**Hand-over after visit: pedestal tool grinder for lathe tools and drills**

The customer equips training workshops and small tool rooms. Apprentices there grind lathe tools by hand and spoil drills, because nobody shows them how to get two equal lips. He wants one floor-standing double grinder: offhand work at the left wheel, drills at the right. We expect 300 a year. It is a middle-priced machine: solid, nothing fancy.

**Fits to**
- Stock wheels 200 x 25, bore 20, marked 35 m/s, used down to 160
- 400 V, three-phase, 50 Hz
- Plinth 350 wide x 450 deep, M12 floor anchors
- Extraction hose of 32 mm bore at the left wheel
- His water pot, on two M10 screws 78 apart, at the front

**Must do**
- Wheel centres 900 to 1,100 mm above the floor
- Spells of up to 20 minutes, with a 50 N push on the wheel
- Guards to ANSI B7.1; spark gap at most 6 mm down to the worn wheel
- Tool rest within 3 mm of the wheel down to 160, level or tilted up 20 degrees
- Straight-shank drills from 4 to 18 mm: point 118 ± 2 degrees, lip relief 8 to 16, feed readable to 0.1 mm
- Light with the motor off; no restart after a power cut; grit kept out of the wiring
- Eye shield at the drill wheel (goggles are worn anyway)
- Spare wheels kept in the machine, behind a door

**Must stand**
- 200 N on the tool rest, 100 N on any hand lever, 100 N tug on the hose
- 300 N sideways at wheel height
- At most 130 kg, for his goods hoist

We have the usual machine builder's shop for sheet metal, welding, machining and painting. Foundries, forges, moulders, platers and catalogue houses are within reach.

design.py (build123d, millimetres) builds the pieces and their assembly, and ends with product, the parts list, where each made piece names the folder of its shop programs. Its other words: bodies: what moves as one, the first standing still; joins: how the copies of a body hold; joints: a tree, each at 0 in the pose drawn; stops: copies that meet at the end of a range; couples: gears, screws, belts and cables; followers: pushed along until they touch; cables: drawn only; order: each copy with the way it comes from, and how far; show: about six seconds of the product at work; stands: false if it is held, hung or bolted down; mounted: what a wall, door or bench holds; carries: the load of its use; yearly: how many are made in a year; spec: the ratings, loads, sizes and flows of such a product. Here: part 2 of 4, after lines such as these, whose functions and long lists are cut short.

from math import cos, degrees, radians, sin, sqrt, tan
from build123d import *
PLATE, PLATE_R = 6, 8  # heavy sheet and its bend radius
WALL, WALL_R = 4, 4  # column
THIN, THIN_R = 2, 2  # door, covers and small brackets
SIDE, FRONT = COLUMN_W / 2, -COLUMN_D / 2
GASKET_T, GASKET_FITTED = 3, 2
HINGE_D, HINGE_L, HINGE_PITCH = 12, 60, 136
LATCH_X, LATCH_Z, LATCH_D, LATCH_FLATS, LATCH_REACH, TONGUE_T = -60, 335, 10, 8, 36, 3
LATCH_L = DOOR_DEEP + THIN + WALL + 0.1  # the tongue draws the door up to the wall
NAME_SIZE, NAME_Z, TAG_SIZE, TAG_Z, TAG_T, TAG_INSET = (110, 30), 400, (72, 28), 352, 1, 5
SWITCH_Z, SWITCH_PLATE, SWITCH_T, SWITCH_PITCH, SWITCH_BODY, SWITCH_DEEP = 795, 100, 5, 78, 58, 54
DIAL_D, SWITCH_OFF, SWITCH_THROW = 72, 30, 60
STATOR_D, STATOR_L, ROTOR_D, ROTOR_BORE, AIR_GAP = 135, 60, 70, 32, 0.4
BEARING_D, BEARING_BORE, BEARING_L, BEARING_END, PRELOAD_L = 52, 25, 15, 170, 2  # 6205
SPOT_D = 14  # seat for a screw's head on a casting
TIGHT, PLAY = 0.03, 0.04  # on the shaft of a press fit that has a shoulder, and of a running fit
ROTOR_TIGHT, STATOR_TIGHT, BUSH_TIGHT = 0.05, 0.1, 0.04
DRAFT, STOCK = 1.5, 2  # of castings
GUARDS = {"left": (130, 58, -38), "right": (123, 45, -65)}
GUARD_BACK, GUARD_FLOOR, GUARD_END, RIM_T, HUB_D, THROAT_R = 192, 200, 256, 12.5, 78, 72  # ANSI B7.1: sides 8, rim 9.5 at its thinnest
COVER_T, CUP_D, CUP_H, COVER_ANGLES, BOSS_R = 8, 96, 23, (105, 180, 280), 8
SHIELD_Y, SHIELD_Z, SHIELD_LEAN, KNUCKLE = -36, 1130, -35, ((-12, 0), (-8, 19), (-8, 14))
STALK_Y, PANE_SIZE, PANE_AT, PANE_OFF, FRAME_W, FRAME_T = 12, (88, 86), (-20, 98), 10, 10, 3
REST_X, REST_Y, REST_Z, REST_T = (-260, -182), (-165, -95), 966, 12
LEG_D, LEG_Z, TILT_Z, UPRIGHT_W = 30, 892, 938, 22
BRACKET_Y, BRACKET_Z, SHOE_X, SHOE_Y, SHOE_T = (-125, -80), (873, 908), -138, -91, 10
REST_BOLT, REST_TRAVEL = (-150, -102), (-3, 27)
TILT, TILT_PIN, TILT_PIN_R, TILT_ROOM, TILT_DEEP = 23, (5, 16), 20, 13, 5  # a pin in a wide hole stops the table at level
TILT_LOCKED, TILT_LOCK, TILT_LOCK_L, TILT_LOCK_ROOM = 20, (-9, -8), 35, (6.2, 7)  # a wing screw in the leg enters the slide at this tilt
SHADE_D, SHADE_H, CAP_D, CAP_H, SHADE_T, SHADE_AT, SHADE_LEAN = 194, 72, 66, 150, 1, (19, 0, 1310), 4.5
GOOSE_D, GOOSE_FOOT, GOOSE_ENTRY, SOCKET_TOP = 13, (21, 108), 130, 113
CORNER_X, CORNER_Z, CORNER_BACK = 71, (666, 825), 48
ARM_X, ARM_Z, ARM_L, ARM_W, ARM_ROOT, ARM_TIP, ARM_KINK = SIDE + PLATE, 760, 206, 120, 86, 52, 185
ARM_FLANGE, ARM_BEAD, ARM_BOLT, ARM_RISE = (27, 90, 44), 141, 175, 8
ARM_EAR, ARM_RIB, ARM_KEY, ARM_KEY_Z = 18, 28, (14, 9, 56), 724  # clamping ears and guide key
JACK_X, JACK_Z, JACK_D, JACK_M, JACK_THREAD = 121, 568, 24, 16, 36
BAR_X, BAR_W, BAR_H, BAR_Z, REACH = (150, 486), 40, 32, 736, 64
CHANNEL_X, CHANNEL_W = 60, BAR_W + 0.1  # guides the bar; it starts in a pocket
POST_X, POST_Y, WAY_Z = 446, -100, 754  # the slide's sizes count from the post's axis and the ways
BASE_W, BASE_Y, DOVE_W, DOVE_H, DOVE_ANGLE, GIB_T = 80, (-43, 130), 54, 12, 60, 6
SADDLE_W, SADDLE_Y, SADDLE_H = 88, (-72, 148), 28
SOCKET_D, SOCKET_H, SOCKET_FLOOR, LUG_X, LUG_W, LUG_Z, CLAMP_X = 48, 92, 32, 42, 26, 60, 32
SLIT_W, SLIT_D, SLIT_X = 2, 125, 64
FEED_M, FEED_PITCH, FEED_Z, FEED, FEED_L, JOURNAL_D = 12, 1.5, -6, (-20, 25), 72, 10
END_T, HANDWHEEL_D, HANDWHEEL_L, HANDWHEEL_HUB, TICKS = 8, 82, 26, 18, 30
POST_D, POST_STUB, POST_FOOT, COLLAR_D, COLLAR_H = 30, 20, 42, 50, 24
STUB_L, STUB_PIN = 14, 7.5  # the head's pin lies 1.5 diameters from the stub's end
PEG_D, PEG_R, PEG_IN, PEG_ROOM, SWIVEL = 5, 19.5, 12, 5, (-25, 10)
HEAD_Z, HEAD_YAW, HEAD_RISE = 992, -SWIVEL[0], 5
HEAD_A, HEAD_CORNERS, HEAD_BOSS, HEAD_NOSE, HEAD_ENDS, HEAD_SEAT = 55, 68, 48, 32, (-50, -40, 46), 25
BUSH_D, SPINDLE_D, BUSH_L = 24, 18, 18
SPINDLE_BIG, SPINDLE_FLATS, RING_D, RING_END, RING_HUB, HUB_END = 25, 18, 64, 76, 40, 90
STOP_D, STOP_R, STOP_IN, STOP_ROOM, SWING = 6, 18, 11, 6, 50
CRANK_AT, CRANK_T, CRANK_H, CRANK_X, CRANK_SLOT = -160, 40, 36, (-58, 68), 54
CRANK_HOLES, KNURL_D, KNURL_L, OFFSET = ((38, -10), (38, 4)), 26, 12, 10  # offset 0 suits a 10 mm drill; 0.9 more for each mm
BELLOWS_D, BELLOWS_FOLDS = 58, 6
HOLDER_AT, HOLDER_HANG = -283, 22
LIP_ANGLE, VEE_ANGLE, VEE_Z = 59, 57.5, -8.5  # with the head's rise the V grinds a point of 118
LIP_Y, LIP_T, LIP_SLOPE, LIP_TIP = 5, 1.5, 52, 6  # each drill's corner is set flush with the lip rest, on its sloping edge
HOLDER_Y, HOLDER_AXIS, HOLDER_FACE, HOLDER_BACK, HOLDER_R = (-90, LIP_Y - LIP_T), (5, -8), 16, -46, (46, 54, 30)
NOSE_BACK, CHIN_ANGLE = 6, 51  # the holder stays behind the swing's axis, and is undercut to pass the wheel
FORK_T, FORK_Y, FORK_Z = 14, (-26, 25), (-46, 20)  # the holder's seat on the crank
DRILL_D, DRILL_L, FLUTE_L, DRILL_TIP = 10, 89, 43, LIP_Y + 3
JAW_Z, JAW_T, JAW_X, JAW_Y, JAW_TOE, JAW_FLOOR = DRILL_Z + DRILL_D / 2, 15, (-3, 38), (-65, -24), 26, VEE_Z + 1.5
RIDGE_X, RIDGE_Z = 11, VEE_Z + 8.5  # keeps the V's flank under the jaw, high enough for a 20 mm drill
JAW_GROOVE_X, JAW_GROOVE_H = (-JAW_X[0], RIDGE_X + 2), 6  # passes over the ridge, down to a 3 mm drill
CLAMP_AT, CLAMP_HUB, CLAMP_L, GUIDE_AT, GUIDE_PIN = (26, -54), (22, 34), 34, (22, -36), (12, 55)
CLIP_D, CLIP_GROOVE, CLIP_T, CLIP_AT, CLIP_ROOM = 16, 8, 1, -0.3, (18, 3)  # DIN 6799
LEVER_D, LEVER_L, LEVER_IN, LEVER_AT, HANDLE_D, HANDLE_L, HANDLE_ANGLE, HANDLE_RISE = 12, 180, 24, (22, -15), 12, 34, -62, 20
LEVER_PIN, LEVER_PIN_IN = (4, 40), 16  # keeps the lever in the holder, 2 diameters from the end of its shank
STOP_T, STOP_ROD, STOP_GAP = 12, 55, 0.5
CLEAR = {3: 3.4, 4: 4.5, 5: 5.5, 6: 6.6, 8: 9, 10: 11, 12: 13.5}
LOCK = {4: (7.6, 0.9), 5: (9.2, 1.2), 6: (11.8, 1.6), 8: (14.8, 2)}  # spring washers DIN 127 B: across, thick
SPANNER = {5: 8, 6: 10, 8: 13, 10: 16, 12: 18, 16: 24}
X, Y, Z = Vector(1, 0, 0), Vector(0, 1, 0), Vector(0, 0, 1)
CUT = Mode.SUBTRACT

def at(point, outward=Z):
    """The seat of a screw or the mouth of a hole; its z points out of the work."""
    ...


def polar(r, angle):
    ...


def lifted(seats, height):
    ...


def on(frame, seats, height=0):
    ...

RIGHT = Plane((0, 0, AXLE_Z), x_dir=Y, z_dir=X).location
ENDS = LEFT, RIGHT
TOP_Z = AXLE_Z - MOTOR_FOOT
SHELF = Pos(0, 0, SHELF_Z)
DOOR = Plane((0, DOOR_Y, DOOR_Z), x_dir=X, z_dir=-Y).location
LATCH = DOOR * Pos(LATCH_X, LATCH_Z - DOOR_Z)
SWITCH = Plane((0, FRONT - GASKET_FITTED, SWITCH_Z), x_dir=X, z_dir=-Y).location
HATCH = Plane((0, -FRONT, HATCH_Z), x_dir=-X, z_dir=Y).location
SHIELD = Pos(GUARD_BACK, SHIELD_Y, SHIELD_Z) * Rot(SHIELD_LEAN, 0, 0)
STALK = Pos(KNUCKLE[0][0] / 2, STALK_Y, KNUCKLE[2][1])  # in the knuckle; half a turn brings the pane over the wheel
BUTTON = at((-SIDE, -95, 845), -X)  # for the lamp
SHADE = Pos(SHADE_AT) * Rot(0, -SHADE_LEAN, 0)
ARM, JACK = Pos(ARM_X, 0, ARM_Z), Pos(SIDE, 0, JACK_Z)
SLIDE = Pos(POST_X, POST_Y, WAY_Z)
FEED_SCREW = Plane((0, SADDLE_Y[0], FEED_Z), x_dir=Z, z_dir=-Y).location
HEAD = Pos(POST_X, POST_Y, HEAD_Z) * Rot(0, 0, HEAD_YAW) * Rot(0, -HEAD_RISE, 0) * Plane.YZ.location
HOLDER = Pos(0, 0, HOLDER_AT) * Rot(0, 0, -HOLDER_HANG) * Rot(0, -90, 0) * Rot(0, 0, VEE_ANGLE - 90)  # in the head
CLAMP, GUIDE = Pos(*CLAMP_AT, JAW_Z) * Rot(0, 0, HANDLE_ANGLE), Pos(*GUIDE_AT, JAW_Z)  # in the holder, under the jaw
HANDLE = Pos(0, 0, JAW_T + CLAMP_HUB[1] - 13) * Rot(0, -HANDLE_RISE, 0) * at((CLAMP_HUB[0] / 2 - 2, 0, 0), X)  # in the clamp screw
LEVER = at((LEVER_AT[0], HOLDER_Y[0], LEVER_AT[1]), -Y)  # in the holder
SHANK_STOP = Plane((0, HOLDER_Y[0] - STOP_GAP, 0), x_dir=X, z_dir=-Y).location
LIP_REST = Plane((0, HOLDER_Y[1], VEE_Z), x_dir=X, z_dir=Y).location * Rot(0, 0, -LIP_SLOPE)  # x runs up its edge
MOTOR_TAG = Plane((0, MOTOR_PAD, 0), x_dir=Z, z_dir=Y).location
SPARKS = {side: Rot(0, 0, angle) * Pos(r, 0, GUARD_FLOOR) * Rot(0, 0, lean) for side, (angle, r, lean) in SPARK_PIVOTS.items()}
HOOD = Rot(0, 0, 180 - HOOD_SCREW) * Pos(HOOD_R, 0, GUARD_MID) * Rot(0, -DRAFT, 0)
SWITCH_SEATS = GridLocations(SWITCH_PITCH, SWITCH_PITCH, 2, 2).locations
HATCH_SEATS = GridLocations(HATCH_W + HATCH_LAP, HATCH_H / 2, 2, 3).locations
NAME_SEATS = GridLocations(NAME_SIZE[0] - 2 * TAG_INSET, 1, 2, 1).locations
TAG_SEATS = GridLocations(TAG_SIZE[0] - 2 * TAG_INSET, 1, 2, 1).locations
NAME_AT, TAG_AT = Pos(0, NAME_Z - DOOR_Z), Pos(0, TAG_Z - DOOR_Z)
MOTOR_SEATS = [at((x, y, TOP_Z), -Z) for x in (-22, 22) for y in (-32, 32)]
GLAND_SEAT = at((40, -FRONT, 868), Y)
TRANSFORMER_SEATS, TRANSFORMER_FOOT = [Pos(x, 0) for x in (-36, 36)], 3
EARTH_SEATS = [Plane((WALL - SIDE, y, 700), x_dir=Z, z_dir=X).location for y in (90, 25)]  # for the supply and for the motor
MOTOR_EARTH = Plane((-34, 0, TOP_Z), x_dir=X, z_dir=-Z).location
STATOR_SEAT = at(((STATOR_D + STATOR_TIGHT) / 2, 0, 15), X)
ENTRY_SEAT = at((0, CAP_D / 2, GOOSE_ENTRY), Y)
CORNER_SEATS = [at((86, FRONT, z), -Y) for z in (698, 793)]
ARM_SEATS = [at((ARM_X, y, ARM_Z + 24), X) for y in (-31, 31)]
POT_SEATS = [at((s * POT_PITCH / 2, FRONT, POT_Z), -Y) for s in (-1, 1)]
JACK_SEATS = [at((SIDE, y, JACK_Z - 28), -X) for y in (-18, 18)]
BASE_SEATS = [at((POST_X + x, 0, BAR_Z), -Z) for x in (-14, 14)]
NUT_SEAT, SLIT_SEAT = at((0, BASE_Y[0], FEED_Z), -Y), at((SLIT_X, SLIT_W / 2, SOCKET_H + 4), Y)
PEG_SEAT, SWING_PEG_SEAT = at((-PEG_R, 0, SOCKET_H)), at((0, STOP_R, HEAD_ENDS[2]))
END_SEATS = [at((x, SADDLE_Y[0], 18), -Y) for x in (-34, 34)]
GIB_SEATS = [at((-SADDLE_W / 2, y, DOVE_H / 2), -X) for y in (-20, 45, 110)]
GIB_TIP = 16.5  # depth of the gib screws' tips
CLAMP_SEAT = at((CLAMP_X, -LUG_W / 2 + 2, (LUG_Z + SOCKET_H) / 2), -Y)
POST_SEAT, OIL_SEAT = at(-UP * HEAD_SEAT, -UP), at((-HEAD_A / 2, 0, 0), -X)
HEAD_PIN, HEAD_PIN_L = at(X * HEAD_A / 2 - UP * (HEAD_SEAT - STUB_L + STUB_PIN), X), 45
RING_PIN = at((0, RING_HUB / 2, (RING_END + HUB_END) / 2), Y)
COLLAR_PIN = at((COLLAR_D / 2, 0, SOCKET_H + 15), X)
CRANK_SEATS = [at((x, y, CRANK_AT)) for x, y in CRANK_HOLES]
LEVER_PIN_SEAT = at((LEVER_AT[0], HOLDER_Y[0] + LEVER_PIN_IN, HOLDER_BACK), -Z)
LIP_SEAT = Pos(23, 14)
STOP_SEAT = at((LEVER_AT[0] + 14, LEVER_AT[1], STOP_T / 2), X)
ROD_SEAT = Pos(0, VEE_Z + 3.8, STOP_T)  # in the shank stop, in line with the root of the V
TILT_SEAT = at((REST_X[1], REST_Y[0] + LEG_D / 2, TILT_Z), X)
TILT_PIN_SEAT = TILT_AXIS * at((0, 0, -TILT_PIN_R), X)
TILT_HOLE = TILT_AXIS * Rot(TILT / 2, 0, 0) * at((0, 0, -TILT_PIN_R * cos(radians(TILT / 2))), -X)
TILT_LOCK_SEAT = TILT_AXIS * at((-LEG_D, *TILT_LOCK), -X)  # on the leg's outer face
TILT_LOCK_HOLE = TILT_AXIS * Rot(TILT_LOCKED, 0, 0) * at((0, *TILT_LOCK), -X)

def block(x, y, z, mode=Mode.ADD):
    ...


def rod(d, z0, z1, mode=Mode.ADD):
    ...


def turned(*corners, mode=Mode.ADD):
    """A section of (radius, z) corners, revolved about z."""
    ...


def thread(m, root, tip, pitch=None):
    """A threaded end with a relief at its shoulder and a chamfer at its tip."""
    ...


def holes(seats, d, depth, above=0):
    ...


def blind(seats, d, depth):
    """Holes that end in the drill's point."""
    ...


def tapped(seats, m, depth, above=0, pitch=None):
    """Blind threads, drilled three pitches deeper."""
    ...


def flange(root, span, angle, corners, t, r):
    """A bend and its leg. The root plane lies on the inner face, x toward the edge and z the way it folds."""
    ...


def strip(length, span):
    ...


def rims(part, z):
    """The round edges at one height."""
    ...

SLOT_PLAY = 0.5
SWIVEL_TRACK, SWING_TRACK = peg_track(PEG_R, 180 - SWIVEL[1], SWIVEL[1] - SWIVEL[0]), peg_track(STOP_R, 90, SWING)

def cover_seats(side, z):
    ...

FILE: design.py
def make_rest_slide():
    with BuildPart() as slide:
        block((REST_X[1], SHOE_X), (REST_Y[0], SHOE_Y), (BRACKET_Z[1], BRACKET_Z[1] + SHOE_T))
        block((REST_X[1], REST_X[1] + UPRIGHT_W), (REST_Y[0], REST_Y[0] + LEG_D), (BRACKET_Z[1], REST_Z - REST_T - 6))
        with BuildSketch(Plane.XY.offset(BRACKET_Z[1])):
            with Locations((REST_BOLT[0], REST_BOLT[1] - sum(REST_TRAVEL) / 2)):
                SlotCenterToCenter(REST_TRAVEL[1] - REST_TRAVEL[0], CLEAR[8], rotation=90)
        extrude(amount=SHOE_T, mode=CUT)
        holes([TILT_SEAT], CLEAR[10], 0, UPRIGHT_W)
        blind([TILT_HOLE], TILT_ROOM, TILT_DEEP)
        blind([TILT_LOCK_HOLE], *TILT_LOCK_ROOM)
    return slide.part

def make_rest_leg():
    with BuildPart() as leg:
        block((REST_X[1] - LEG_D, REST_X[1]), (REST_Y[0], REST_Y[0] + LEG_D), (LEG_Z, REST_Z - REST_T))
        tapped([TILT_SEAT], 10, 20)
        blind([TILT_PIN_SEAT], TILT_PIN[0], TILT_PIN[1] - TILT_DEEP + 1)
        holes([TILT_LOCK_SEAT], 6, LEG_D)
    return leg.part


def make_rest_table():
    with BuildPart() as table:
        block(REST_X, REST_Y, (REST_Z - REST_T, REST_Z))
        fillet(table.edges().filter_by(Axis.Z), 2)
    return table.part


# ---------------------------------------------------------------- lamp
def shade_line():
    """The shade's inside, from the middle of its top to the rim."""
    r, top = CAP_D / 2 - SHADE_T, CAP_H - SHADE_T
    with BuildLine(Plane.XZ) as line:
        wall = Polyline((0, top), (r - 1, top), (r, SHADE_H - 1))
        ThreePointArc(wall @ 1, (SHADE_D / 2 - 23, SHADE_H - 26), (SHADE_D / 2 - SHADE_T, 0))
        fillet([v for v in line.vertices() if v.X > 1 and v.Z > 1 or v.X > 1 and v.Y > 1], 5)
    return line.wire()


def make_shade():
    inside = shade_line()
    with BuildPart() as shade:
        add(Solid.thicken(Shell.revolve(inside, 360, Axis.Z), -SHADE_T))
        holes([ENTRY_SEAT], 10.5, 6)
    return shade.part


# ---------------------------------------------------------------- arm and slide
KEY_PLACE = Plane((SIDE, 0, ARM_KEY_Z), x_dir=Z, z_dir=X)


def make_corner_plate():
    with BuildPart() as plate:
        block((SIDE, ARM_X), (FRONT + PLATE_R, CORNER_BACK), CORNER_Z)
        flange(Plane((SIDE, FRONT + PLATE_R, 0), x_dir=-Y, z_dir=-X), CORNER_Z, 90, strip(SIDE - PLATE_R - CORNER_X, CORNER_Z), PLATE, PLATE_R)
        holes(CORNER_SEATS, CLEAR[4], 0, PLATE)
        holes(ARM_SEATS, CLEAR[10], PLATE)
        with BuildSketch(KEY_PLACE):
            SlotOverall(ARM_KEY[2] + 0.1, ARM_KEY[0] + 0.1)
        extrude(amount=PLATE, mode=CUT)
    return plate.part


def jack_bracket_casting(stock):
    with BuildPart() as casting:
        for width, z0, z1, out in ((60, -66, stock + 1.5, 50), (66, -76, -58, 50), (30, -122, -60, 13)):
            with BuildSketch(Plane.YZ.offset(-stock)):
                with Locations((0, (z0 + z1) / 2)):
                    RectangleRounded(width, z1 - z0, 8)
            extrude(amount=out + stock, taper=2)
            if z1 > 0:
                split(bisect_by=Plane((34, 0, 0), z_dir=(5, 0, 1)), keep=Keep.BOTTOM)
    return casting.part


def make_jack_bracket():
    with BuildPart() as bracket:
        add(jack_bracket_casting(STOCK))
        split(bisect_by=Plane.YZ)
        split(bisect_by=Plane.XY, keep=Keep.BOTTOM)
        tapped([Pos(JACK_X - SIDE, 0)], JACK_M, JACK_THREAD + 8)
        tapped(on(JACK.inverse(), JACK_SEATS), 8, 19)
    return bracket.part


JACK_L, JACK_GAP = ARM_Z - ARM_ROOT - JACK_Z, 11
JACK_TIP, TOMMY_SEAT = JACK_GAP - JACK_THREAD - 4, at((0, JACK_D / 2, JACK_L - 30), Y)


def make_jack_screw():
    with BuildPart() as jack:
        rod(JACK_D, JACK_GAP, JACK_L)
        chamfer(rims(jack, JACK_L), 2)
        thread(JACK_M, JACK_GAP, JACK_TIP)
        holes([TOMMY_SEAT], 8, JACK_D)  # for a tommy bar
    return jack.part


def arm_casting(stock):
    parting, start, bottom = -6, -stock - 3, -ARM_ROOT - stock
    with BuildSketch(Plane.XY.offset(parting)) as plan:
        with Locations((start, 0)):
            Rectangle(ARM_L - start, ARM_W, align=(Align.MIN, Align.CENTER))
        fillet(plan.vertices().group_by(Axis.X)[-1], 10)
    with BuildPart() as casting:
        extrude(plan.sketch, -parting, dir=Z, taper=DRAFT)
        fillet([e for e in casting.edges().group_by(Axis.Z)[-1] if e.center().X > 0], 4)
        extrude(plan.sketch, parting - bottom, dir=-Z, taper=DRAFT)
        for way, depth in ((Z, 2), (-Z, ARM_ROOT)):  # a bead round the arm
            with BuildSketch(Plane.XY.offset(parting)):
                with Locations((ARM_BEAD, 0)):
                    Rectangle(9, ARM_W + 6)
            extrude(amount=depth - parting - 0.5, dir=way, taper=DRAFT)
        with BuildSketch(Plane.XZ):
            Polygon((ARM_FLANGE[0], bottom), (ARM_FLANGE[0], 2 * bottom), (ARM_L + 1, 2 * bottom), (ARM_L + 1, -ARM_TIP), (ARM_KINK, -ARM_TIP), align=None)
        extrude(amount=ARM_W, both=True, mode=CUT)
        with BuildSketch(Plane.XY.offset(parting)):
            with Locations((start, 0)):
                RectangleRounded(ARM_FLANGE[0] - start, ARM_FLANGE[1], 5, align=(Align.MIN, Align.CENTER))
        extrude(amount=ARM_FLANGE[2] - parting, taper=DRAFT)
        for x0, x1 in ((33, 88), (112, 156)):  # pockets from below
            with BuildSketch(Plane.XY.offset(-10)):
                with Locations(((x0 + x1) / 2, 0)):
                    RectangleRounded(x1 - x0 - 4, ARM_W - 28, 8)
            extrude(amount=ARM_ROOT, dir=-Z, taper=-DRAFT, mode=CUT)
        fillet(casting.edges().filter_by_position(Axis.Z, -10.01, -9.99), 4)
        fillet([e for e in casting.edges().filter_by_position(Axis.Z, -0.01, 0.01) if abs(e.center().X - ARM_FLANGE[0]) < 3], 4)
    return casting.part


ARM_GROOVE, ARM_SLOT = (ARM_KEY[0] + 0.1, ARM_KEY[1] - PLATE + 0.3), 2 * ARM_RISE + 10
EAR_FLOOR, EAR_R = 4.5, 5


def make_arm():
    with BuildPart() as arm:
        add(arm_casting(STOCK))
        block((0, 2 * ARM_L), (-ARM_W, ARM_W), (-ARM_ROOT, ARM_ROOT), Mode.INTERSECT)
        block((CHANNEL_X, 2 * ARM_L), (-CHANNEL_W / 2, CHANNEL_W / 2), (-ARM_ROOT, BAR_Z - ARM_Z), CUT)
        holes([Pos(ARM_BOLT, 0)], CLEAR[12], ARM_Z - BAR_Z)
        block((0, ARM_GROOVE[1]), (-ARM_GROOVE[0] / 2, ARM_GROOVE[0] / 2), (-ARM_ROOT, ARM_ROOT), CUT)
        with BuildSketch(Plane.XY.offset(EAR_FLOOR)):  # seats for the clamping screws' washers
            with Locations(*[(ARM_EAR, s * (ARM_RIB + ARM_W) / 2) for s in (-1, 1)]):
                RectangleRounded(ARM_W, ARM_W, EAR_R, align=(Align.MIN, Align.CENTER))
        extrude(amount=ARM_FLANGE[2], mode=CUT)
        with BuildSketch(Plane.YZ):
            with Locations(*[(seat.position.Y, seat.position.Z - ARM_Z) for seat in ARM_SEATS]):
                SlotOverall(ARM_SLOT, CLEAR[10], rotation=90)
        extrude(amount=ARM_EAR, mode=CUT)
    return arm.part


NUT_ROOM = 12  # depth of the slot in which the bar's nut can't turn
BAR_SLOT_X, BAR_SLOTS = ARM_X + ARM_BOLT - REACH / 2, ((13, REACH - 1, BAR_H), (SPANNER[12] + 0.5, REACH + 6, NUT_ROOM))


def make_arm_bar():
    with BuildPart() as bar:
        block(BAR_X, (-BAR_W / 2, BAR_W / 2), (BAR_Z - BAR_H, BAR_Z))
        for width, length, depth in BAR_SLOTS:
            with BuildSketch(Plane.XY.offset(BAR_Z - BAR_H)):
                with Locations((BAR_SLOT_X, 0)):
                    SlotCenterToCenter(length, width)
            extrude(amount=depth, mode=CUT)
        holes(BASE_SEATS, CLEAR[8], 0, BAR_H)
    return bar.part


DOVE_RUN = 1 / tan(radians(DOVE_ANGLE))
DOVE_NECK = DOVE_W / 2 - DOVE_H * DOVE_RUN

POCKET_Y, POCKET_W, POCKET_Z = (FEED[0] - 4, 32), 18, FEED_Z - FEED_M / 2 - 2  # room for the feed screw; the stop screw meets its front end


def dovetail(left, right, z0, z1):
    """A section between two flanks, which lie at x = -left and x = right on the ways."""
    return Polygon((-left - z0 * DOVE_RUN, z0), (right + z0 * DOVE_RUN, z0), (right + z1 * DOVE_RUN, z1), (-left - z1 * DOVE_RUN, z1), align=None)


def make_slide_base():
    with BuildPart() as base:
        block((-BASE_W / 2, BASE_W / 2), BASE_Y, (BAR_Z - WAY_Z, 0))
        with BuildSketch(Plane.XZ.offset(-BASE_Y[0])):
            dovetail(DOVE_NECK, DOVE_NECK, 0, DOVE_H)
            Rectangle(DOVE_W - 1, 2 * DOVE_H, mode=Mode.INTERSECT)
        extrude(amount=BASE_Y[0] - BASE_Y[1])
        with BuildSketch(Plane.XY.offset(DOVE_H)):
            with Locations((0, sum(POCKET_Y) / 2)):
                SlotOverall(POCKET_Y[1] - POCKET_Y[0], POCKET_W, rotation=90)
        extrude(amount=POCKET_Z - DOVE_H, mode=CUT)
        holes([NUT_SEAT], FEED_M, -BASE_Y[0])
        tapped(on(SLIDE.inverse(), BASE_SEATS), 8, 16)
    return base.part

def saddle_casting(stock):
    with BuildPart() as casting:
        with BuildSketch(Plane.YZ):
            with Locations((SADDLE_Y[0] - stock - 1, -stock - 1)):
                RectangleRounded(SADDLE_Y[1] - SADDLE_Y[0] + stock + 1, SADDLE_H + stock + 1.5, 3, align=Align.MIN)
        extrude(amount=SADDLE_W / 2, taper=1)
        mirror(about=Plane.YZ)
        r = SOCKET_D / 2
        turned((0, SADDLE_H - 1), (r + 5, SADDLE_H - 1), (r + 1.5, SADDLE_H + 2.5), (r, SADDLE_H + 7), (r, SOCKET_H + stock), (0, SOCKET_H + stock + 2))
        with BuildSketch(Plane.YZ):
            with Locations((0, LUG_Z)):
                RectangleRounded(LUG_W + 1, SOCKET_H - LUG_Z + stock, 4, align=(Align.CENTER, Align.MIN))
        extrude(amount=LUG_X, taper=1)
    return casting.part


def make_saddle():
    with BuildPart() as saddle:
        add(saddle_casting(STOCK))
        block((-SADDLE_W, SADDLE_W), (SADDLE_Y[0], 2 * SADDLE_Y[1]), (0, SOCKET_H), Mode.INTERSECT)
        with BuildSketch(Plane.XZ):
            dovetail(DOVE_NECK + GIB_T + PLAY, DOVE_NECK + PLAY, 0, DOVE_H + 0.5)
        extrude(amount=2 * SADDLE_Y[1], both=True, mode=CUT)
        rod(POST_D, SOCKET_FLOOR, SOCKET_H, CUT)
        rod(8, DOVE_H, SOCKET_FLOOR, CUT)
        holes([SLIT_SEAT], SLIT_D, SLIT_W)
        holes([CLAMP_SEAT], SPOT_D, 0, 4)
        holes([CLAMP_SEAT], CLEAR[8], LUG_W / 2 - 2)
        holes([CLAMP_SEAT], 8, LUG_W)
        holes([PEG_SEAT], PEG_D, PEG_IN)
        holes(GIB_SEATS, 5, GIB_TIP + 3)
        tapped(END_SEATS, 6, 14)
    return saddle.part


GIB_SECTION = [(-DOVE_NECK - x - z * DOVE_RUN, z) for x, z in ((GIB_T, 0.5), (PLAY, 0.5), (PLAY, DOVE_H), (GIB_T, DOVE_H))]
GIB_Y = SADDLE_Y[0] + 2, SADDLE_Y[1] - 2


def make_gib():
    with BuildPart() as gib:
        with BuildSketch(Plane.XZ.offset(-GIB_Y[0])):
            Polygon(*GIB_SECTION, align=None)
        extrude(amount=GIB_Y[0] - GIB_Y[1])
        holes(GIB_SEATS, 6, GIB_TIP)
    return gib.part


def make_end_plate():
    with BuildPart() as plate:
        with BuildSketch(Plane.XZ.offset(-SADDLE_Y[0])) as outline:
            x, low = SADDLE_W / 2, FEED_Z - 14
            Polygon((-x, SADDLE_H), (-x, 0), (-16, low), (16, low), (x, 0), (x, SADDLE_H), align=None)
            fillet(outline.vertices(), 3)
            with Locations((-x, 8)):  # index for the handwheel's ticks
                RegularPolygon(2.5, 4, mode=CUT)
        extrude(amount=END_T)
        holes(END_SEATS, CLEAR[6], 0, END_T)
        holes([FEED_SCREW], JOURNAL_D, 0, END_T)
    return plate.part


FEED_COLLAR = BASE_Y[0] - SADDLE_Y[0] - FEED[1]
HANDWHEEL_AT, FEED_COLLAR_D = END_T + 0.1, 18
JOURNAL_END = END_T + HANDWHEEL_HUB - 1.5  # short of the hub's face: the lock nut sets the end play
FEED_ENDS = -FEED_COLLAR - FEED_L, JOURNAL_END + 15
KEY_W, KEY_L, KEY_DEEP, KEY_AT = 3, 10, 1.8, END_T + 9  # DIN 6885


def make_feed_screw():
    with BuildPart() as screw:
        rod(FEED_COLLAR_D, 0, -FEED_COLLAR)
        thread(FEED_M, -FEED_COLLAR, FEED_ENDS[0], FEED_PITCH)
        rod(JOURNAL_D - PLAY, 0, JOURNAL_END)
        thread(8, JOURNAL_END, FEED_ENDS[1])
        with BuildSketch(Plane.YZ.offset(JOURNAL_D / 2 - KEY_DEEP)):
            with Locations((0, KEY_AT)):
                SlotOverall(KEY_L, KEY_W, rotation=90)
        extrude(amount=KEY_W, mode=CUT)
    return screw.part


TICK_R, TICK_L, TICK_DEEP, KEYWAY_R, BOSS_L = 29.5, 6, 0.4, JOURNAL_D / 2 + 1.4, 8


def make_handwheel():
    r, dish = HANDWHEEL_D / 2, 28
    with BuildPart() as wheel:
        turned((JOURNAL_D / 2, 0), (14, 0), (14, BOSS_L), (r, BOSS_L), (r, HANDWHEEL_L), (dish, HANDWHEEL_L), (dish - 2, HANDWHEEL_HUB), (JOURNAL_D / 2, HANDWHEEL_HUB))
        fillet([rims(wheel, BOSS_L)[-1], rims(wheel, HANDWHEEL_L)[-1]], 4)
        block((0, KEYWAY_R), (-KEY_W / 2, KEY_W / 2), (0, HANDWHEEL_HUB), CUT)
        with PolarLocations(TICK_R, TICKS):  # one tick is 0.05 of feed
            with Locations(Pos(0, 0, HANDWHEEL_L) * Rot(45, 0, 0)):
                Box(TICK_L, TICK_DEEP * sqrt(2), TICK_DEEP * sqrt(2), align=(Align.MIN, Align.CENTER, Align.CENTER), mode=CUT)
    return wheel.part


POST_TOP = HEAD_Z - HEAD_SEAT - WAY_Z
POST_END = POST_TOP + STUB_L


def make_post():
    with BuildPart() as post:
        rod(POST_D - PLAY, POST_FOOT, POST_TOP)
        rod(POST_STUB + TIGHT, POST_TOP, POST_END)
        chamfer(rims(post, POST_FOOT) + rims(post, POST_END), 0.6)
        holes([COLLAR_PIN], 6, COLLAR_D)
        holes([SLIDE.inverse() * HEAD * HEAD_PIN], 5, HEAD_A)
    return post.part


def make_post_collar():
    with BuildPart() as collar:
        rod(COLLAR_D, SOCKET_H, SOCKET_H + COLLAR_H)
        chamfer(collar.edges().filter_by(GeomType.CIRCLE), 1)
        rod(POST_D, SOCKET_H, SOCKET_H + COLLAR_H, CUT)
        with BuildSketch(Plane.XY.offset(SOCKET_H)):
            SlotArc(SWIVEL_TRACK, PEG_D + SLOT_PLAY)
        extrude(amount=PEG_ROOM, mode=CUT)
        holes([COLLAR_PIN], 6, COLLAR_D)
    return collar.part


# ---------------------------------------------------------------- swing head and drill holder
def make_head():
    with BuildPart() as head:
        rod(HEAD_CORNERS, -HEAD_A / 2, HEAD_A / 2)
        chamfer(head.edges().filter_by(GeomType.CIRCLE), 5)
        Box(HEAD_A, HEAD_A, HEAD_A, mode=Mode.INTERSECT)
        rod(HEAD_BOSS, HEAD_ENDS[1], HEAD_ENDS[2])
        rod(HEAD_NOSE, HEAD_ENDS[0], 0)
        chamfer([rims(head, z)[-1] for z in HEAD_ENDS], 1)
        rod(BUSH_D, HEAD_ENDS[0], HEAD_ENDS[2], CUT)
        holes([POST_SEAT], POST_D + 2, 0, 6)
        holes([POST_SEAT], POST_STUB, HEAD_SEAT)
        holes([OIL_SEAT], 6, HEAD_A / 2)
        blind([HEAD_PIN], 5, HEAD_PIN_L + 1)
        blind([SWING_PEG_SEAT], STOP_D, STOP_IN + 0.5)
    return head.part


SPINDLE_TIP, SPINDLE_SHOULDER, SPINDLE_END = CRANK_AT - CRANK_T + 1, HEAD_ENDS[0] - 0.4, HUB_END + 16


def make_swing_spindle():
    with BuildPart() as spindle:
        rod(SPINDLE_BIG, SPINDLE_TIP, SPINDLE_SHOULDER)
        rod(SPINDLE_D - PLAY, SPINDLE_SHOULDER, HUB_END)
        thread(10, HUB_END, SPINDLE_END)
        for s in (-1, 1):
            block((-SPINDLE_BIG, SPINDLE_BIG), (s * (SPINDLE_FLATS / 2 - PLAY), s * SPINDLE_BIG), (SPINDLE_TIP, CRANK_AT), CUT)
        tapped([at((0, 0, SPINDLE_TIP), -Z)], 10, 20)
        holes([RING_PIN], 5, RING_HUB)
    return spindle.part


def make_stop_ring():
    with BuildPart() as ring:
        rod(RING_D, HEAD_ENDS[2], RING_END)
        chamfer(ring.edges().filter_by(GeomType.CIRCLE), 4)
        rod(RING_HUB, RING_END, HUB_END)
        chamfer(rims(ring, HUB_END), 1.5)
        rod(SPINDLE_D, HEAD_ENDS[2], HUB_END, CUT)
        with BuildSketch(Plane.XY.offset(HEAD_ENDS[2])):
            SlotArc(SWING_TRACK, STOP_D + SLOT_PLAY)
        extrude(amount=STOP_ROOM, mode=CUT)
        holes([RING_PIN], 5, RING_HUB)
    return ring.part


OFFSET_SEAT = at((CRANK_X[0], 0, CRANK_AT - CRANK_T / 2), -X)


def make_crank():
    with BuildPart() as crank:
        block(CRANK_X, (-CRANK_H / 2, CRANK_H / 2), (CRANK_AT - CRANK_T, CRANK_AT))
        with BuildSketch(Plane.XY.offset(CRANK_AT)):  # shifts the V for the drill's size and relief
            SlotOverall(CRANK_SLOT, SPINDLE_FLATS)
        extrude(amount=-CRANK_T, mode=CUT)
        holes(CRANK_SEATS, CLEAR[6], CRANK_T)
        holes([OFFSET_SEAT], 10, -CRANK_X[0])
    return crank.part


OFFSET_TIP, KNURL_AT = CRANK_X[0] + SPINDLE_BIG / 2, 12


def make_offset_screw():
    with BuildPart() as screw:
        rod(KNURL_D, KNURL_AT, KNURL_AT + KNURL_L)
        chamfer(screw.edges().filter_by(GeomType.CIRCLE), 1)
        thread(10, KNURL_AT, OFFSET_TIP)
    return screw.part


LUG = Plane.XY.offset(HOLDER_AXIS[1]).rotated((0, 0, 90 - VEE_ANGLE))  # x runs along the spindle, y toward the wheel
LUG_FACE = CRANK_AT - CRANK_T - HOLDER_AT
FORK = HOLDER.inverse() * Pos(0, 0, CRANK_AT - CRANK_T)  # on the crank, in the holder
FORK_SLOT = Edge.make_line((OFFSET, 0), (-3 * OFFSET, 0))
GROOVES = {  # middle, width, floor
    "crank's bolt": (Edge.make_line(*[LUG.from_local_coords((LUG_FACE - FORK_T - 7, y, -HOLDER_AXIS[1])) for y in (30, -13)]), 14, -20),
    "lip rest": (Edge.make_line((5, HOLDER_Y[1] + 5), (38, HOLDER_Y[1] + 5)), 10, -13)}
JAW_ROOM = 70, (JAW_Y[0] - 2, JAW_Y[1] + 2)  # open end, sides
JAW_STEPS = {"over the ridge": (0, RIDGE_Z), "beside the ridge": (RIDGE_X, JAW_FLOOR)}  # closed end, floor


def holder_casting(stock):
    y0, y1, (x, parting), top = HOLDER_Y[0] - stock, HOLDER_Y[1] + stock, HOLDER_AXIS, HOLDER_FACE + stock
    with BuildPart() as casting:
        with BuildSketch(Plane((x, 0, parting))):
            with BuildLine():
                barrel = ThreePointArc((HOLDER_R[0], y0 - 2), (HOLDER_R[1], -54), (HOLDER_R[2], y1))
                Polyline(barrel @ 1, (0, y1 + 2), (0, y0 - 2), barrel @ 0)
            make_face()
        revolve(axis=Axis((x, 0, parting), Y))
        with BuildSketch(Plane.YZ):
            Polygon((y0 - 1, parting), (y0, HOLDER_BACK), (100, HOLDER_BACK), (100, top), (y0, top), align=None)
        extrude(amount=100, both=True, mode=Mode.INTERSECT)
        with BuildSketch(LUG) as neck:  # it goes round the wheel's cover, and is straight
            Polygon((LUG_FACE - 6, -14), (0, -14), (0, -50), (25, -50), (LUG_FACE - 6, -32), align=None)
            fillet(neck.vertices(), 4)
        for way, height in ((Z, 10), (-Z, 30)):
            extrude(neck.sketch, height, dir=way, taper=DRAFT)
        for slope in (DRAFT, -CHIN_ANGLE):
            split(bisect_by=Plane(LUG.location * at((0, -NOSE_BACK, 0), (0, *polar(1, slope)))), keep=Keep.BOTTOM)
        with BuildPart():
            with BuildSketch(LUG) as fork:
                with Locations((LUG_FACE - FORK_T / 2, sum(FORK_Y) / 2)):
                    RectangleRounded(FORK_T + 2 * stock + 1, FORK_Y[1] - FORK_Y[0], 3)
            for s, y, z in zip((-1, 1), FORK_Y, FORK_Z):
                extrude(fork.sketch, abs(z - parting), dir=s * Z, taper=1)
                split(bisect_by=Plane(LUG.from_local_coords((0, y + s, 0)), z_dir=s * FORK.y_axis.direction), keep=Keep.BOTTOM)
    return casting.part


def make_holder():
    with BuildPart() as holder:
        add(holder_casting(STOCK))
        block((-100, 100), (HOLDER_Y[0], -100), (HOLDER_BACK, FORK_Z[1]), CUT)
        block((-100, HOLDER_AXIS[0] + HOLDER_R[1]), (-100, HOLDER_Y[1] + 5), (HOLDER_FACE, FORK_Z[1]), CUT)
        split(bisect_by=Plane(FORK), keep=Keep.BOTTOM)
        for middle, width, floor in GROOVES.values():  # seats
            with BuildSketch(Plane.XY.offset(floor)):
                SlotArc(middle, width)
            extrude(amount=FORK_Z[1] - floor, mode=CUT)
        with BuildSketch(FORK):
            SlotArc(FORK_SLOT, CLEAR[10])
        extrude(amount=-FORK_T - 3, mode=CUT)
        with BuildSketch(Plane.XZ.offset(-HOLDER_Y[1])):
            Polygon((0, VEE_Z), (40, VEE_Z + 40), (-40, VEE_Z + 40), align=None)
        extrude(amount=100, mode=CUT)
        right, (rear, fore) = JAW_ROOM
        for left, floor in JAW_STEPS.values():  # room for the jaw
            with BuildSketch(Plane.XY.offset(floor)):
                with Locations((left, rear)):
                    RectangleRounded(right - left, fore - rear, 5, align=Align.MIN)
            extrude(amount=HOLDER_FACE - floor, mode=CUT)
        holes([Pos(*CLAMP_AT, JAW_FLOOR)], *CLIP_ROOM)
        holes([Pos(*CLAMP_AT, JAW_FLOOR)], 10, -HOLDER_BACK)
        holes([Pos(*GUIDE_AT, JAW_FLOOR)], GUIDE_PIN[0], -HOLDER_BACK)
        holes(on(FORK, [Pos(p) for p in CRANK_HOLES]), 6, FORK_T + 3)
        holes([LEVER], LEVER_D, LEVER_IN)
        blind([LEVER_PIN_SEAT], *LEVER_PIN)
        tapped([LIP_REST * LIP_SEAT], 4, 8)
    return holder.part


def make_guide_pin():
    d, length = GUIDE_PIN
    with BuildPart() as pin:
        rod(d + TIGHT, 0, JAW_T)
        rod(d - PLAY, 0, JAW_T - length)
        chamfer(rims(pin, JAW_T) + rims(pin, JAW_T - length), 0.6)
    return pin.part


def make_clamp_jaw():
    """It slides on its guide pin and can't turn; its narrow toe reaches into the V, and is long enough to bridge a flute."""
    (toe, heel), (back, front) = JAW_X, JAW_Y
    with BuildPart() as jaw:
        with BuildSketch(Plane.XY.offset(JAW_Z)) as outline:
            Polygon((toe, front), (toe, front - JAW_TOE), (5, front - JAW_TOE - 2), (14, back), (heel, back), (heel, front), align=None)
            fillet(outline.vertices().group_by(Axis.X)[-1], 10)
        extrude(amount=JAW_T)
        block(JAW_GROOVE_X, JAW_Y, (JAW_Z, JAW_Z + JAW_GROOVE_H), CUT)
        holes([CLAMP], 10.2, 0, JAW_T)
        holes([GUIDE], GUIDE_PIN[0], 0, JAW_T)
    return jaw.part


def make_clamp_screw():
    with BuildPart() as screw:
        rod(CLAMP_HUB[0], JAW_T, JAW_T + CLAMP_HUB[1])
        rod(10, JAW_T, -CLAMP_L)
        chamfer(rims(screw, JAW_T + CLAMP_HUB[1]) + rims(screw, -CLAMP_L), 1)
        add(make_ring(CLIP_D, CLIP_GROOVE, CLIP_AT, CLIP_AT - CLIP_T - 0.1), mode=CUT)
        holes([HANDLE], HANDLE_D + 2, 0, 6)
        holes([HANDLE], 10, CLAMP_HUB[0] + 2)
    return screw.part


HANDLE_ENDS, LEVER_END = (-16, HANDLE_L + 13), LEVER_L + 16


def make_clamp_lever():
    with BuildPart() as lever:
        rod(HANDLE_D, 0, HANDLE_L)
        thread(10, 0, HANDLE_ENDS[0])
        thread(8, HANDLE_L, HANDLE_ENDS[1])
    return lever.part


def make_swing_lever():
    with BuildPart() as lever:
        rod(LEVER_D - 0.1, -LEVER_IN, 0)  # a plain shank, bedded in retaining compound and pinned, so that no thread is bent
        chamfer(rims(lever, -LEVER_IN), 1)
        rod(LEVER_D, 0, LEVER_L)
        thread(10, LEVER_L, LEVER_END)
        holes([LEVER.inverse() * LEVER_PIN_SEAT], *LEVER_PIN)
    return lever.part


def make_shank_stop():
    with BuildPart() as stop:
        with BuildSketch():
            with Locations((-8, LEVER_AT[1] - 11)):
                RectangleRounded(STOP_SEAT.position.X + 8, 29, 4, align=Align.MIN)
        extrude(amount=STOP_T)
        holes([Pos(LEVER_AT)], LEVER_D + 0.1, 0, STOP_T)
        holes([STOP_SEAT], 5, 14)
        holes([ROD_SEAT], 5, STOP_T)
    return stop.part


def make_lip_rest():
    """The idle lip lies on its edge. It is slid up that edge for a larger drill."""
    x, y, _ = LIP_SEAT.position
    with BuildPart() as rest:
        with BuildSketch():
            heel = LIP_TIP + (y + 5) / tan(radians(LIP_SLOPE + 10))
            Polygon((LIP_TIP, 0), (x + 10, 0), (x + 10, y + 5), (heel, y + 5), align=None)
            with Locations((x - 0.5, y)):
                SlotCenterToCenter(9, CLEAR[4], mode=CUT)
        extrude(amount=LIP_T)
    return rest.part


# ---------------------------------------------------------------- bought parts
def hexagon(flats, z0, z1, mode=Mode.ADD):
    corners = [(*polar(flats / sqrt(3), 60 * k), z0) for k in range(6)]
    add(Solid.extrude(Face(Wire.make_polygon(corners)), (z1 - z0) * Z), mode=mode)


def make_ring(outer, bore, z0, z1):
    with BuildPart() as ring:
        rod(outer, z0, z1)
        rod(bore, z0, z1, CUT)
    return ring.part


def make_bearing_ring(seat_d):
    r, mid = 16.8, BEARING_L / 2
    with BuildPart() as ring:
        turned((seat_d / 2, 0), (r, 0), (r, mid - 1), (r - 0.6, mid - 1), (r - 0.6, mid + 1), (r, mid + 1), (r, BEARING_L), (seat_d / 2, BEARING_L))
    return ring.part


def make_pin(d, length):
    with BuildPart() as pin:
        rod(d, 0, length)
        chamfer(pin.edges().filter_by(GeomType.CIRCLE), 0.1 * d)
    return pin.part

def make_standard(name):
    """Screws, nuts, washers, rivets and dowels, by their standard and size."""
    kind, size = name.split()
    m, length = ([int(v) for v in size.lstrip("M").split("x")] + [0])[:2]
    if kind == "ISO8734":
        return make_pin(m + 0.01, length)
    if kind == "DIN127":
        return make_ring(LOCK[m][0], m + 0.1, 0, LOCK[m][1])
    if kind in ("ISO7089", "DIN137"):
        outer, bore, t = {5: (10, 5.3, 1), 6: (12, 6.4, 1.6), 8: (16, 8.4, 1.6), 10: (20, 10.5, 2), 12: (24, 13, 2.5)}[m]
        return make_ring(outer, bore, 0, t if kind == "ISO7089" else 0.5)
    with BuildPart() as part:
        if kind in ("ISO4032", "ISO7040"):
            hexagon(SPANNER[m], 0, {5: 4.7, 6: 5.2, 8: 6.8, 12: 10.8}[m])
            if kind == "ISO7040":
                rod(SPANNER[m] - 1, 0, {5: 6.2, 6: 7, 8: 9.2}[m])
            rod(m, 0, 2 * m, CUT)
            return part.part
        rod(m, 0, -length)
        if kind == "RIVET":
            for z, way in ((0, Z), (-length, -Z)):
                with Locations(at((0, 0, z), way)):
                    rod(5.2, 0, 1.8)
            fillet(rims(part, 1.8) + rims(part, -length - 1.8), 1.7)
            return part.part
        chamfer(rims(part, -length), min(0.6, 0.12 * m))
        if kind == "ISO4017":
            hexagon(SPANNER[m], 0, {5: 3.5, 6: 4, 8: 5.3, 10: 6.4, 12: 7.5}[m])
        elif kind == "ISO4762":
            rod({4: 7, 5: 8.5, 6: 10, 8: 13}[m], 0, m)
            hexagon({4: 3, 5: 4, 6: 5, 8: 6}[m], m / 2, m, CUT)
        elif kind == "ISO4026":
            hexagon(m / 2, -m / 2, 0, CUT)
        elif kind == "ISO7045":
            d, h = {3: (5.6, 2.4), 4: (8, 3.1), 5: (9.5, 3.7), 6: (12, 4.6)}[m]
            rod(d, 0, h)
            fillet(rims(part, h), 0.55 * h)
            for x, y in ((0.4, 0.1), (0.1, 0.4)):
                block((-x * m, x * m), (-y * m, y * m), (h / 2, h), CUT)
    return part.part


def make_nut(m, flats, height):
    with BuildPart() as nut:
        hexagon(flats, 0, height)
        rod(m, 0, height, CUT)
    return nut.part


def make_wing_screw(length=10):  # DIN 316 M6
    with BuildPart() as screw:
        turned((0, -length), (3, -length), (3, 0), (6.5, 0), (5.5, 8), (0, 8))
        with BuildSketch(Plane.XZ):
            for s in (-1, 1):
                SlotCenterPoint((s * 8, 9), (s * 11, 11.5), 11)
        extrude(amount=1.6, both=True)
    return screw.part


def make_ball_knob(d, m):  # DIN 319 C
    with BuildPart() as ball:
        with Locations((0, 0, d / 2 - 3)):
            Sphere(d / 2)
        split(bisect_by=Plane.XY)
        rod(m, 0, 1.8 * m + 1, CUT)
    return ball.part


def make_key():
    with BuildPart() as key:
        with BuildSketch(Plane.YZ.offset(JOURNAL_D / 2 - KEY_DEEP)):
            with Locations((0, KEY_AT)):
                SlotOverall(KEY_L, KEY_W, rotation=90)
        extrude(amount=KEY_W)
    return key.part


def make_stator():
    with BuildPart() as stator:
        rod(STATOR_D + STATOR_TIGHT, -STATOR_L / 2, STATOR_L / 2)
        rod(112, -STATOR_L / 2 - 28, STATOR_L / 2 + 28)
        rod(ROTOR_D + 2 * AIR_GAP, -STATOR_L, STATOR_L, CUT)
    return stator.part


def make_preload_washer():
    wave = (PRELOAD_L - 0.6) / 2
    edges = [Edge.make_spline([(*polar(r, a), wave + wave * cos(radians(3 * a))) for a in range(0, 360, 10)], periodic=True) for r in (21.75, 25.8)]
    with BuildPart() as washer:
        extrude(Face.make_surface_from_curves(*edges), 0.6, dir=Z)
    return washer.part


def make_hinge_half(s):
    with BuildPart() as half:
        rod(HINGE_D, 0, s * HINGE_L / 2)
        fillet(rims(half, s * HINGE_L / 2), 4)
        if s < 0:
            rod(7, 0, 22)
        else:
            rod(7.2, 0, 23, CUT)
    return half.part


TERMINALS = [at((s * SWITCH_BODY / 2, y, -40), s * X) for s in (-1, 1) for y in (-16, 0, 16)]  # three in, three out


def make_switch():
    with BuildPart() as switch:
        with BuildSketch():
            RectangleRounded(SWITCH_PLATE, SWITCH_PLATE, 5)
        extrude(amount=SWITCH_T)
        fillet(switch.edges().group_by(Axis.Z)[-1], 1.5)
        with PolarLocations(DIAL_D / 2 + 5, 2, 90 - SWITCH_OFF, -SWITCH_THROW, endpoint=True):
            block((-3, 3), (-0.6, 0.6), (SWITCH_T - 0.5, SWITCH_T), CUT)
        holes(SWITCH_SEATS, CLEAR[4], 0, SWITCH_T)
        with BuildSketch():
            RectangleRounded(SWITCH_BODY, SWITCH_BODY, 4)
        extrude(amount=-SWITCH_DEEP)
        rod(10, SWITCH_T, -12, CUT)
        holes(TERMINALS, 8, 2)
    return switch.part


def make_switch_knob():
    with BuildPart() as knob:
        turned((0, -11), (4.9, -11), (4.9, SWITCH_T + 0.2), (DIAL_D / 2, SWITCH_T + 0.2), (DIAL_D / 2 - 1, 12), (DIAL_D / 2 - 8, 19), (0, 20))
        fillet(rims(knob, 12) + rims(knob, 19), 3)
        with BuildSketch(Plane.XY.offset(12)):
            SlotOverall(DIAL_D - 10, 14, rotation=90 - SWITCH_OFF)
        extrude(amount=24, taper=4)
        fillet(knob.edges().group_by(Axis.Z)[-1], 2)
    return knob.part


COIL_TERMINALS = [at((x, y, 44)) for y in (-14, 14) for x in (-10, 10)]  # two in, two out


def make_transformer():
    with BuildPart() as transformer:
        block((-27, 27), (-22, 22), (0, 44))
        block((-43, 43), (-10, 10), (0, TRANSFORMER_FOOT))
        holes(TRANSFORMER_SEATS, CLEAR[4], 0, TRANSFORMER_FOOT)
        holes(COIL_TERMINALS, 8, 2)
        rod(12, 44, 52)  # cap of its fuse
    return transformer.part


def make_terminals(seats):
    with BuildPart() as terminals:
        with Locations(*seats):
            rod(8, -2, 0)
    return terminals.part


def make_gland():
    with BuildPart() as gland:
        hexagon(25, 0, 17)
        turned((0, -8), (10, -8), (10, 0), (12, 0), (12, 21), (8, 27), (0, 27))
        rod(11, -8, 27, CUT)
    return gland.part


def make_ring_terminal():
    with BuildPart() as terminal:
        rod(8, 0, 0.8)
        block((0, 7.3), (-1.7, 1.7), (0, 0.8))
        rod(4.3, 0, 0.8, CUT)
        with Locations(at((6.5, 0, 2), X)):
            rod(4, 0, 11.3)
    return terminal.part


GOOSE_HEAD = SHADE * at((0, CAP_D / 2 - 0.7, GOOSE_ENTRY), Y)


def goose_line():
    foot, end = Vector(*GOOSE_FOOT, TOP_Z), GOOSE_HEAD.position
    with BuildLine() as line:
        low = Line(foot, foot + 150 * Z)
        curve = Spline(low @ 1, (7, 111, 1150), (-11, 118, 1225), (-15, 121, 1290), (-4, 112, 1380), end + 20 * Y, tangents=(Z, -Y))
        Line(curve @ 1, end)
    return line.wire()


def make_gooseneck():
    foot, path = Vector(*GOOSE_FOOT, TOP_Z), goose_line()
    with BuildPart() as neck:
        with BuildSketch(Plane(foot)):
            Circle(GOOSE_D / 2)
            Circle(3.25, mode=CUT)
        sweep(path=path)
        with Locations(Pos(foot), GOOSE_HEAD):
            rod(16, 0, 18)
            rod(10, -10, 0)
            rod(6.5, -10, 18, CUT)
    return neck.part


ELBOW_L = 30


def make_lamp_elbow():
    with BuildPart() as elbow:
        rod(16, SOCKET_TOP, GOOSE_ENTRY + 8)
        rod(10, SOCKET_TOP - 9, SOCKET_TOP)
        with Locations(at((0, 0, GOOSE_ENTRY), Y)):
            rod(14, 0, ELBOW_L + 0.4)
            rod(10, 18, ELBOW_L + 1, CUT)
            rod(6, 0, ELBOW_L, CUT)
        rod(7, SOCKET_TOP - 9, GOOSE_ENTRY + 4, CUT)
    return elbow.part


def make_lamp_holder():
    with BuildPart() as holder:
        turned((5, 0), (8, 0), (8, 7), (22, 16), (22, 28), (20, 28), (20, 60), (17, 60), (17, 52), (13.15, 52), (13.15, 30), (0, 30), (0, 10), (5, 10))
    return holder.part


def make_bulb():
    with BuildPart() as bulb:
        turned((0, 0), (4, 0), (13.15, 5), (13.15, 23), (14.5, 23), (16, 32), (20, 46), (0, 46))
        with Locations((0, 0, 55.5)):
            Sphere(22.5)
    return bulb.part


def make_bellows():
    start, end, r = HEAD_ENDS[1] - 1, CRANK_AT + 2, BELLOWS_D / 2
    step = (end - start + 28) / BELLOWS_FOLDS
    folds = [(r - 7 * (k % 2 == 0), start - 20 + step * k / 2) for k in range(2 * BELLOWS_FOLDS + 1)]
    outside = [(HEAD_NOSE / 2 + 2, start), (HEAD_NOSE / 2 + 2, start - 16), *folds, (r - 7, end + 2), (r - 9, end)]
    inside = [(HEAD_NOSE / 2 - 0.8, start), (HEAD_NOSE / 2 - 0.8, start - 18), *[(x - 2.5, z) for x, z in folds], (SPINDLE_BIG / 2 + 0.1, end + 3), (SPINDLE_BIG / 2 + 0.1, end)]
    with BuildPart() as bellows:
        turned(*outside, *reversed(inside))
        fillet([e for e in bellows.edges().filter_by(GeomType.CIRCLE) if e.radius > r - 0.1], 2.2)
    return bellows.part


def make_drill():
    lead, r = 5.44 * DRILL_D, DRILL_D / 2  # a helix of 30
    start = 59 - 360 * (FLUTE_L - DRILL_TIP + LIP_Y) / lead
    with BuildPart() as drill:
        rod(DRILL_D, -DRILL_L, 0)
        for half in (0, 180):
            for relief in (12, 42):
                normal = Vector(-1 / tan(radians(LIP_ANGLE)), tan(radians(relief)), 1).rotate(Axis.Z, half)
                split(bisect_by=Plane((0, 0, 0), z_dir=normal), keep=Keep.BOTTOM)
            flute = Face(Wire.make_circle(0.42 * DRILL_D, Plane((*polar(r, start + half), -FLUTE_L))))
            add(Solid.extrude_linear_with_rotation(flute, (0, 0, -FLUTE_L), FLUTE_L * Z, 360 * FLUTE_L / lead), mode=CUT)
    return drill.part


def make_clip():
    with BuildPart() as clip:
        add(make_ring(CLIP_D, CLIP_GROOVE, 0, -CLIP_T))
        block((0, CLIP_D), (-3.3, 3.3), (0, -CLIP_T), CUT)
    return clip.part


def make_guide_key():
    with BuildPart() as key:
        with BuildSketch():
            SlotOverall(ARM_KEY[2], ARM_KEY[0])
        extrude(amount=ARM_KEY[1])
    return key.part


BUTTON_TABS, BUTTON_TRAVEL = [Pos(x, 0, -32) * Rot(180, 0, 0) for x in (-4, 4)], 2.5


def make_lamp_switch():
    with BuildPart() as switch:
        turned((0, -26), (7, -26), (7, -15), (8, -15), (8, 0), (9, 0), (9, 1.2), (8.2, 2), (6.1, 2), (6.1, -0.5 - BUTTON_TRAVEL), (0, -0.5 - BUTTON_TRAVEL))
        with Locations(*BUTTON_TABS):
            block((-0.25, 0.25), (-1.4, 1.4), (-6, 1))
    return switch.part


def make_lamp_button():
    with BuildPart() as button:
        rod(12, -0.5, 2.3)
        fillet(rims(button, 2.3), 0.25)
    return button.part


def make_plug():  # IEC 60309, 3P+E
    with BuildPart() as plug:
        turned((0, 0), (11, 0), (15, 25), (30, 50), (30, 95), (28, 95), (28, 132), (25, 132), (25, 96), (0, 96))
        with PolarLocations(13, 4):
            rod(5, 96, 131)
    return plug.part


# ---------------------------------------------------------------- assembly
VEE = HEAD * HOLDER
SOCKET = SHADE * at((0, 0, SOCKET_TOP), -Z)
PLUG = at((20, 330, 30), Y)
TONGUE_SEAT = LATCH * at((0, 0, -LATCH_L - TONGUE_T), -Z)
SPARK_SEATS = [end * SPARKS[side] * at((0, 0, GUARD_BACK - GUARD_FLOOR), -Z) for end, side in zip(ENDS, GUARDS)]
COVER_SEATS = [seat for end, side in zip(ENDS, GUARDS) for seat in on(end, cover_seats(side, GUARD_END), COVER_T)]
LUG_SEATS = [*EARTH_SEATS, MOTOR_EARTH]
GOOSE_NUT, GLAND_NUT = at((*GOOSE_FOOT, TOP_Z - PLATE), -Z), GLAND_SEAT * at((0, 0, -WALL), -Z)
HOOD_SEAT = RIGHT * HOOD * at((THIN, 0, 0), X)
SHIELD_SEAT, STALK_SEAT = SHIELD * at((KNUCKLE[0][0], 0, 0), -X), SHIELD * STALK * Pos(0, 0, FRAME_T)
BUTTON_NUT = BUTTON * at((0, 0, -WALL), -Z)
BOSS_SEATS = lifted(POT_SEATS, -WALL) + lifted(ARM_SEATS, -PLATE - WALL)
SHOE_SEAT = Pos(*REST_BOLT, BRACKET_Z[1] + SHOE_T)
WHEEL_SEAT = SLIDE * FEED_SCREW * Pos(0, 0, HANDWHEEL_AT + HANDWHEEL_HUB)
TIP_SEAT = HEAD * at((0, 0, CRANK_AT - CRANK_T - FORK_T), -Z)
ROD_OUT = DRILL_TIP - DRILL_L - SHANK_STOP.position.Y


FASTENERS = {  # name: standard, seats
    "Hatch screw": ("ISO7045 M4x8", on(HATCH, HATCH_SEATS, GASKET_FITTED + THIN)),
    "Plate rivet": ("RIVET 3x3", on(DOOR * NAME_AT, NAME_SEATS, TAG_T) + on(DOOR * TAG_AT, TAG_SEATS, TAG_T)),
    "Motor plate screw": ("ISO7045 M3x5", on(RIGHT * MOTOR_TAG, TAG_SEATS, TAG_T)),
    "Latch wave washer": ("DIN137 M10", [LATCH * at((0, 0, -THIN), -Z)]),
    "Latch screw": ("ISO7045 M5x8", lifted([TONGUE_SEAT], 1)),
    "Switch screw": ("ISO7045 M4x12", on(SWITCH, SWITCH_SEATS, SWITCH_T)),
    "Transformer washer": ("DIN127 M4", on(SHELF, TRANSFORMER_SEATS, TRANSFORMER_FOOT)),
    "Transformer screw": ("ISO7045 M4x8", on(SHELF, TRANSFORMER_SEATS, TRANSFORMER_FOOT + LOCK[4][1])),
    "Earth washer": ("DIN127 M4", lifted(LUG_SEATS, 0.8)),
    "Earth screw": ("ISO7045 M4x6", lifted(LUG_SEATS, 0.8 + LOCK[4][1])),
    "Motor washer": ("DIN127 M8", lifted(MOTOR_SEATS, PLATE)),
    "Motor screw": ("ISO4762 M8x20", lifted(MOTOR_SEATS, PLATE + LOCK[8][1])),
    "Stator screw": ("ISO4026 M8x12", on(RIGHT, [STATOR_SEAT], 12)),
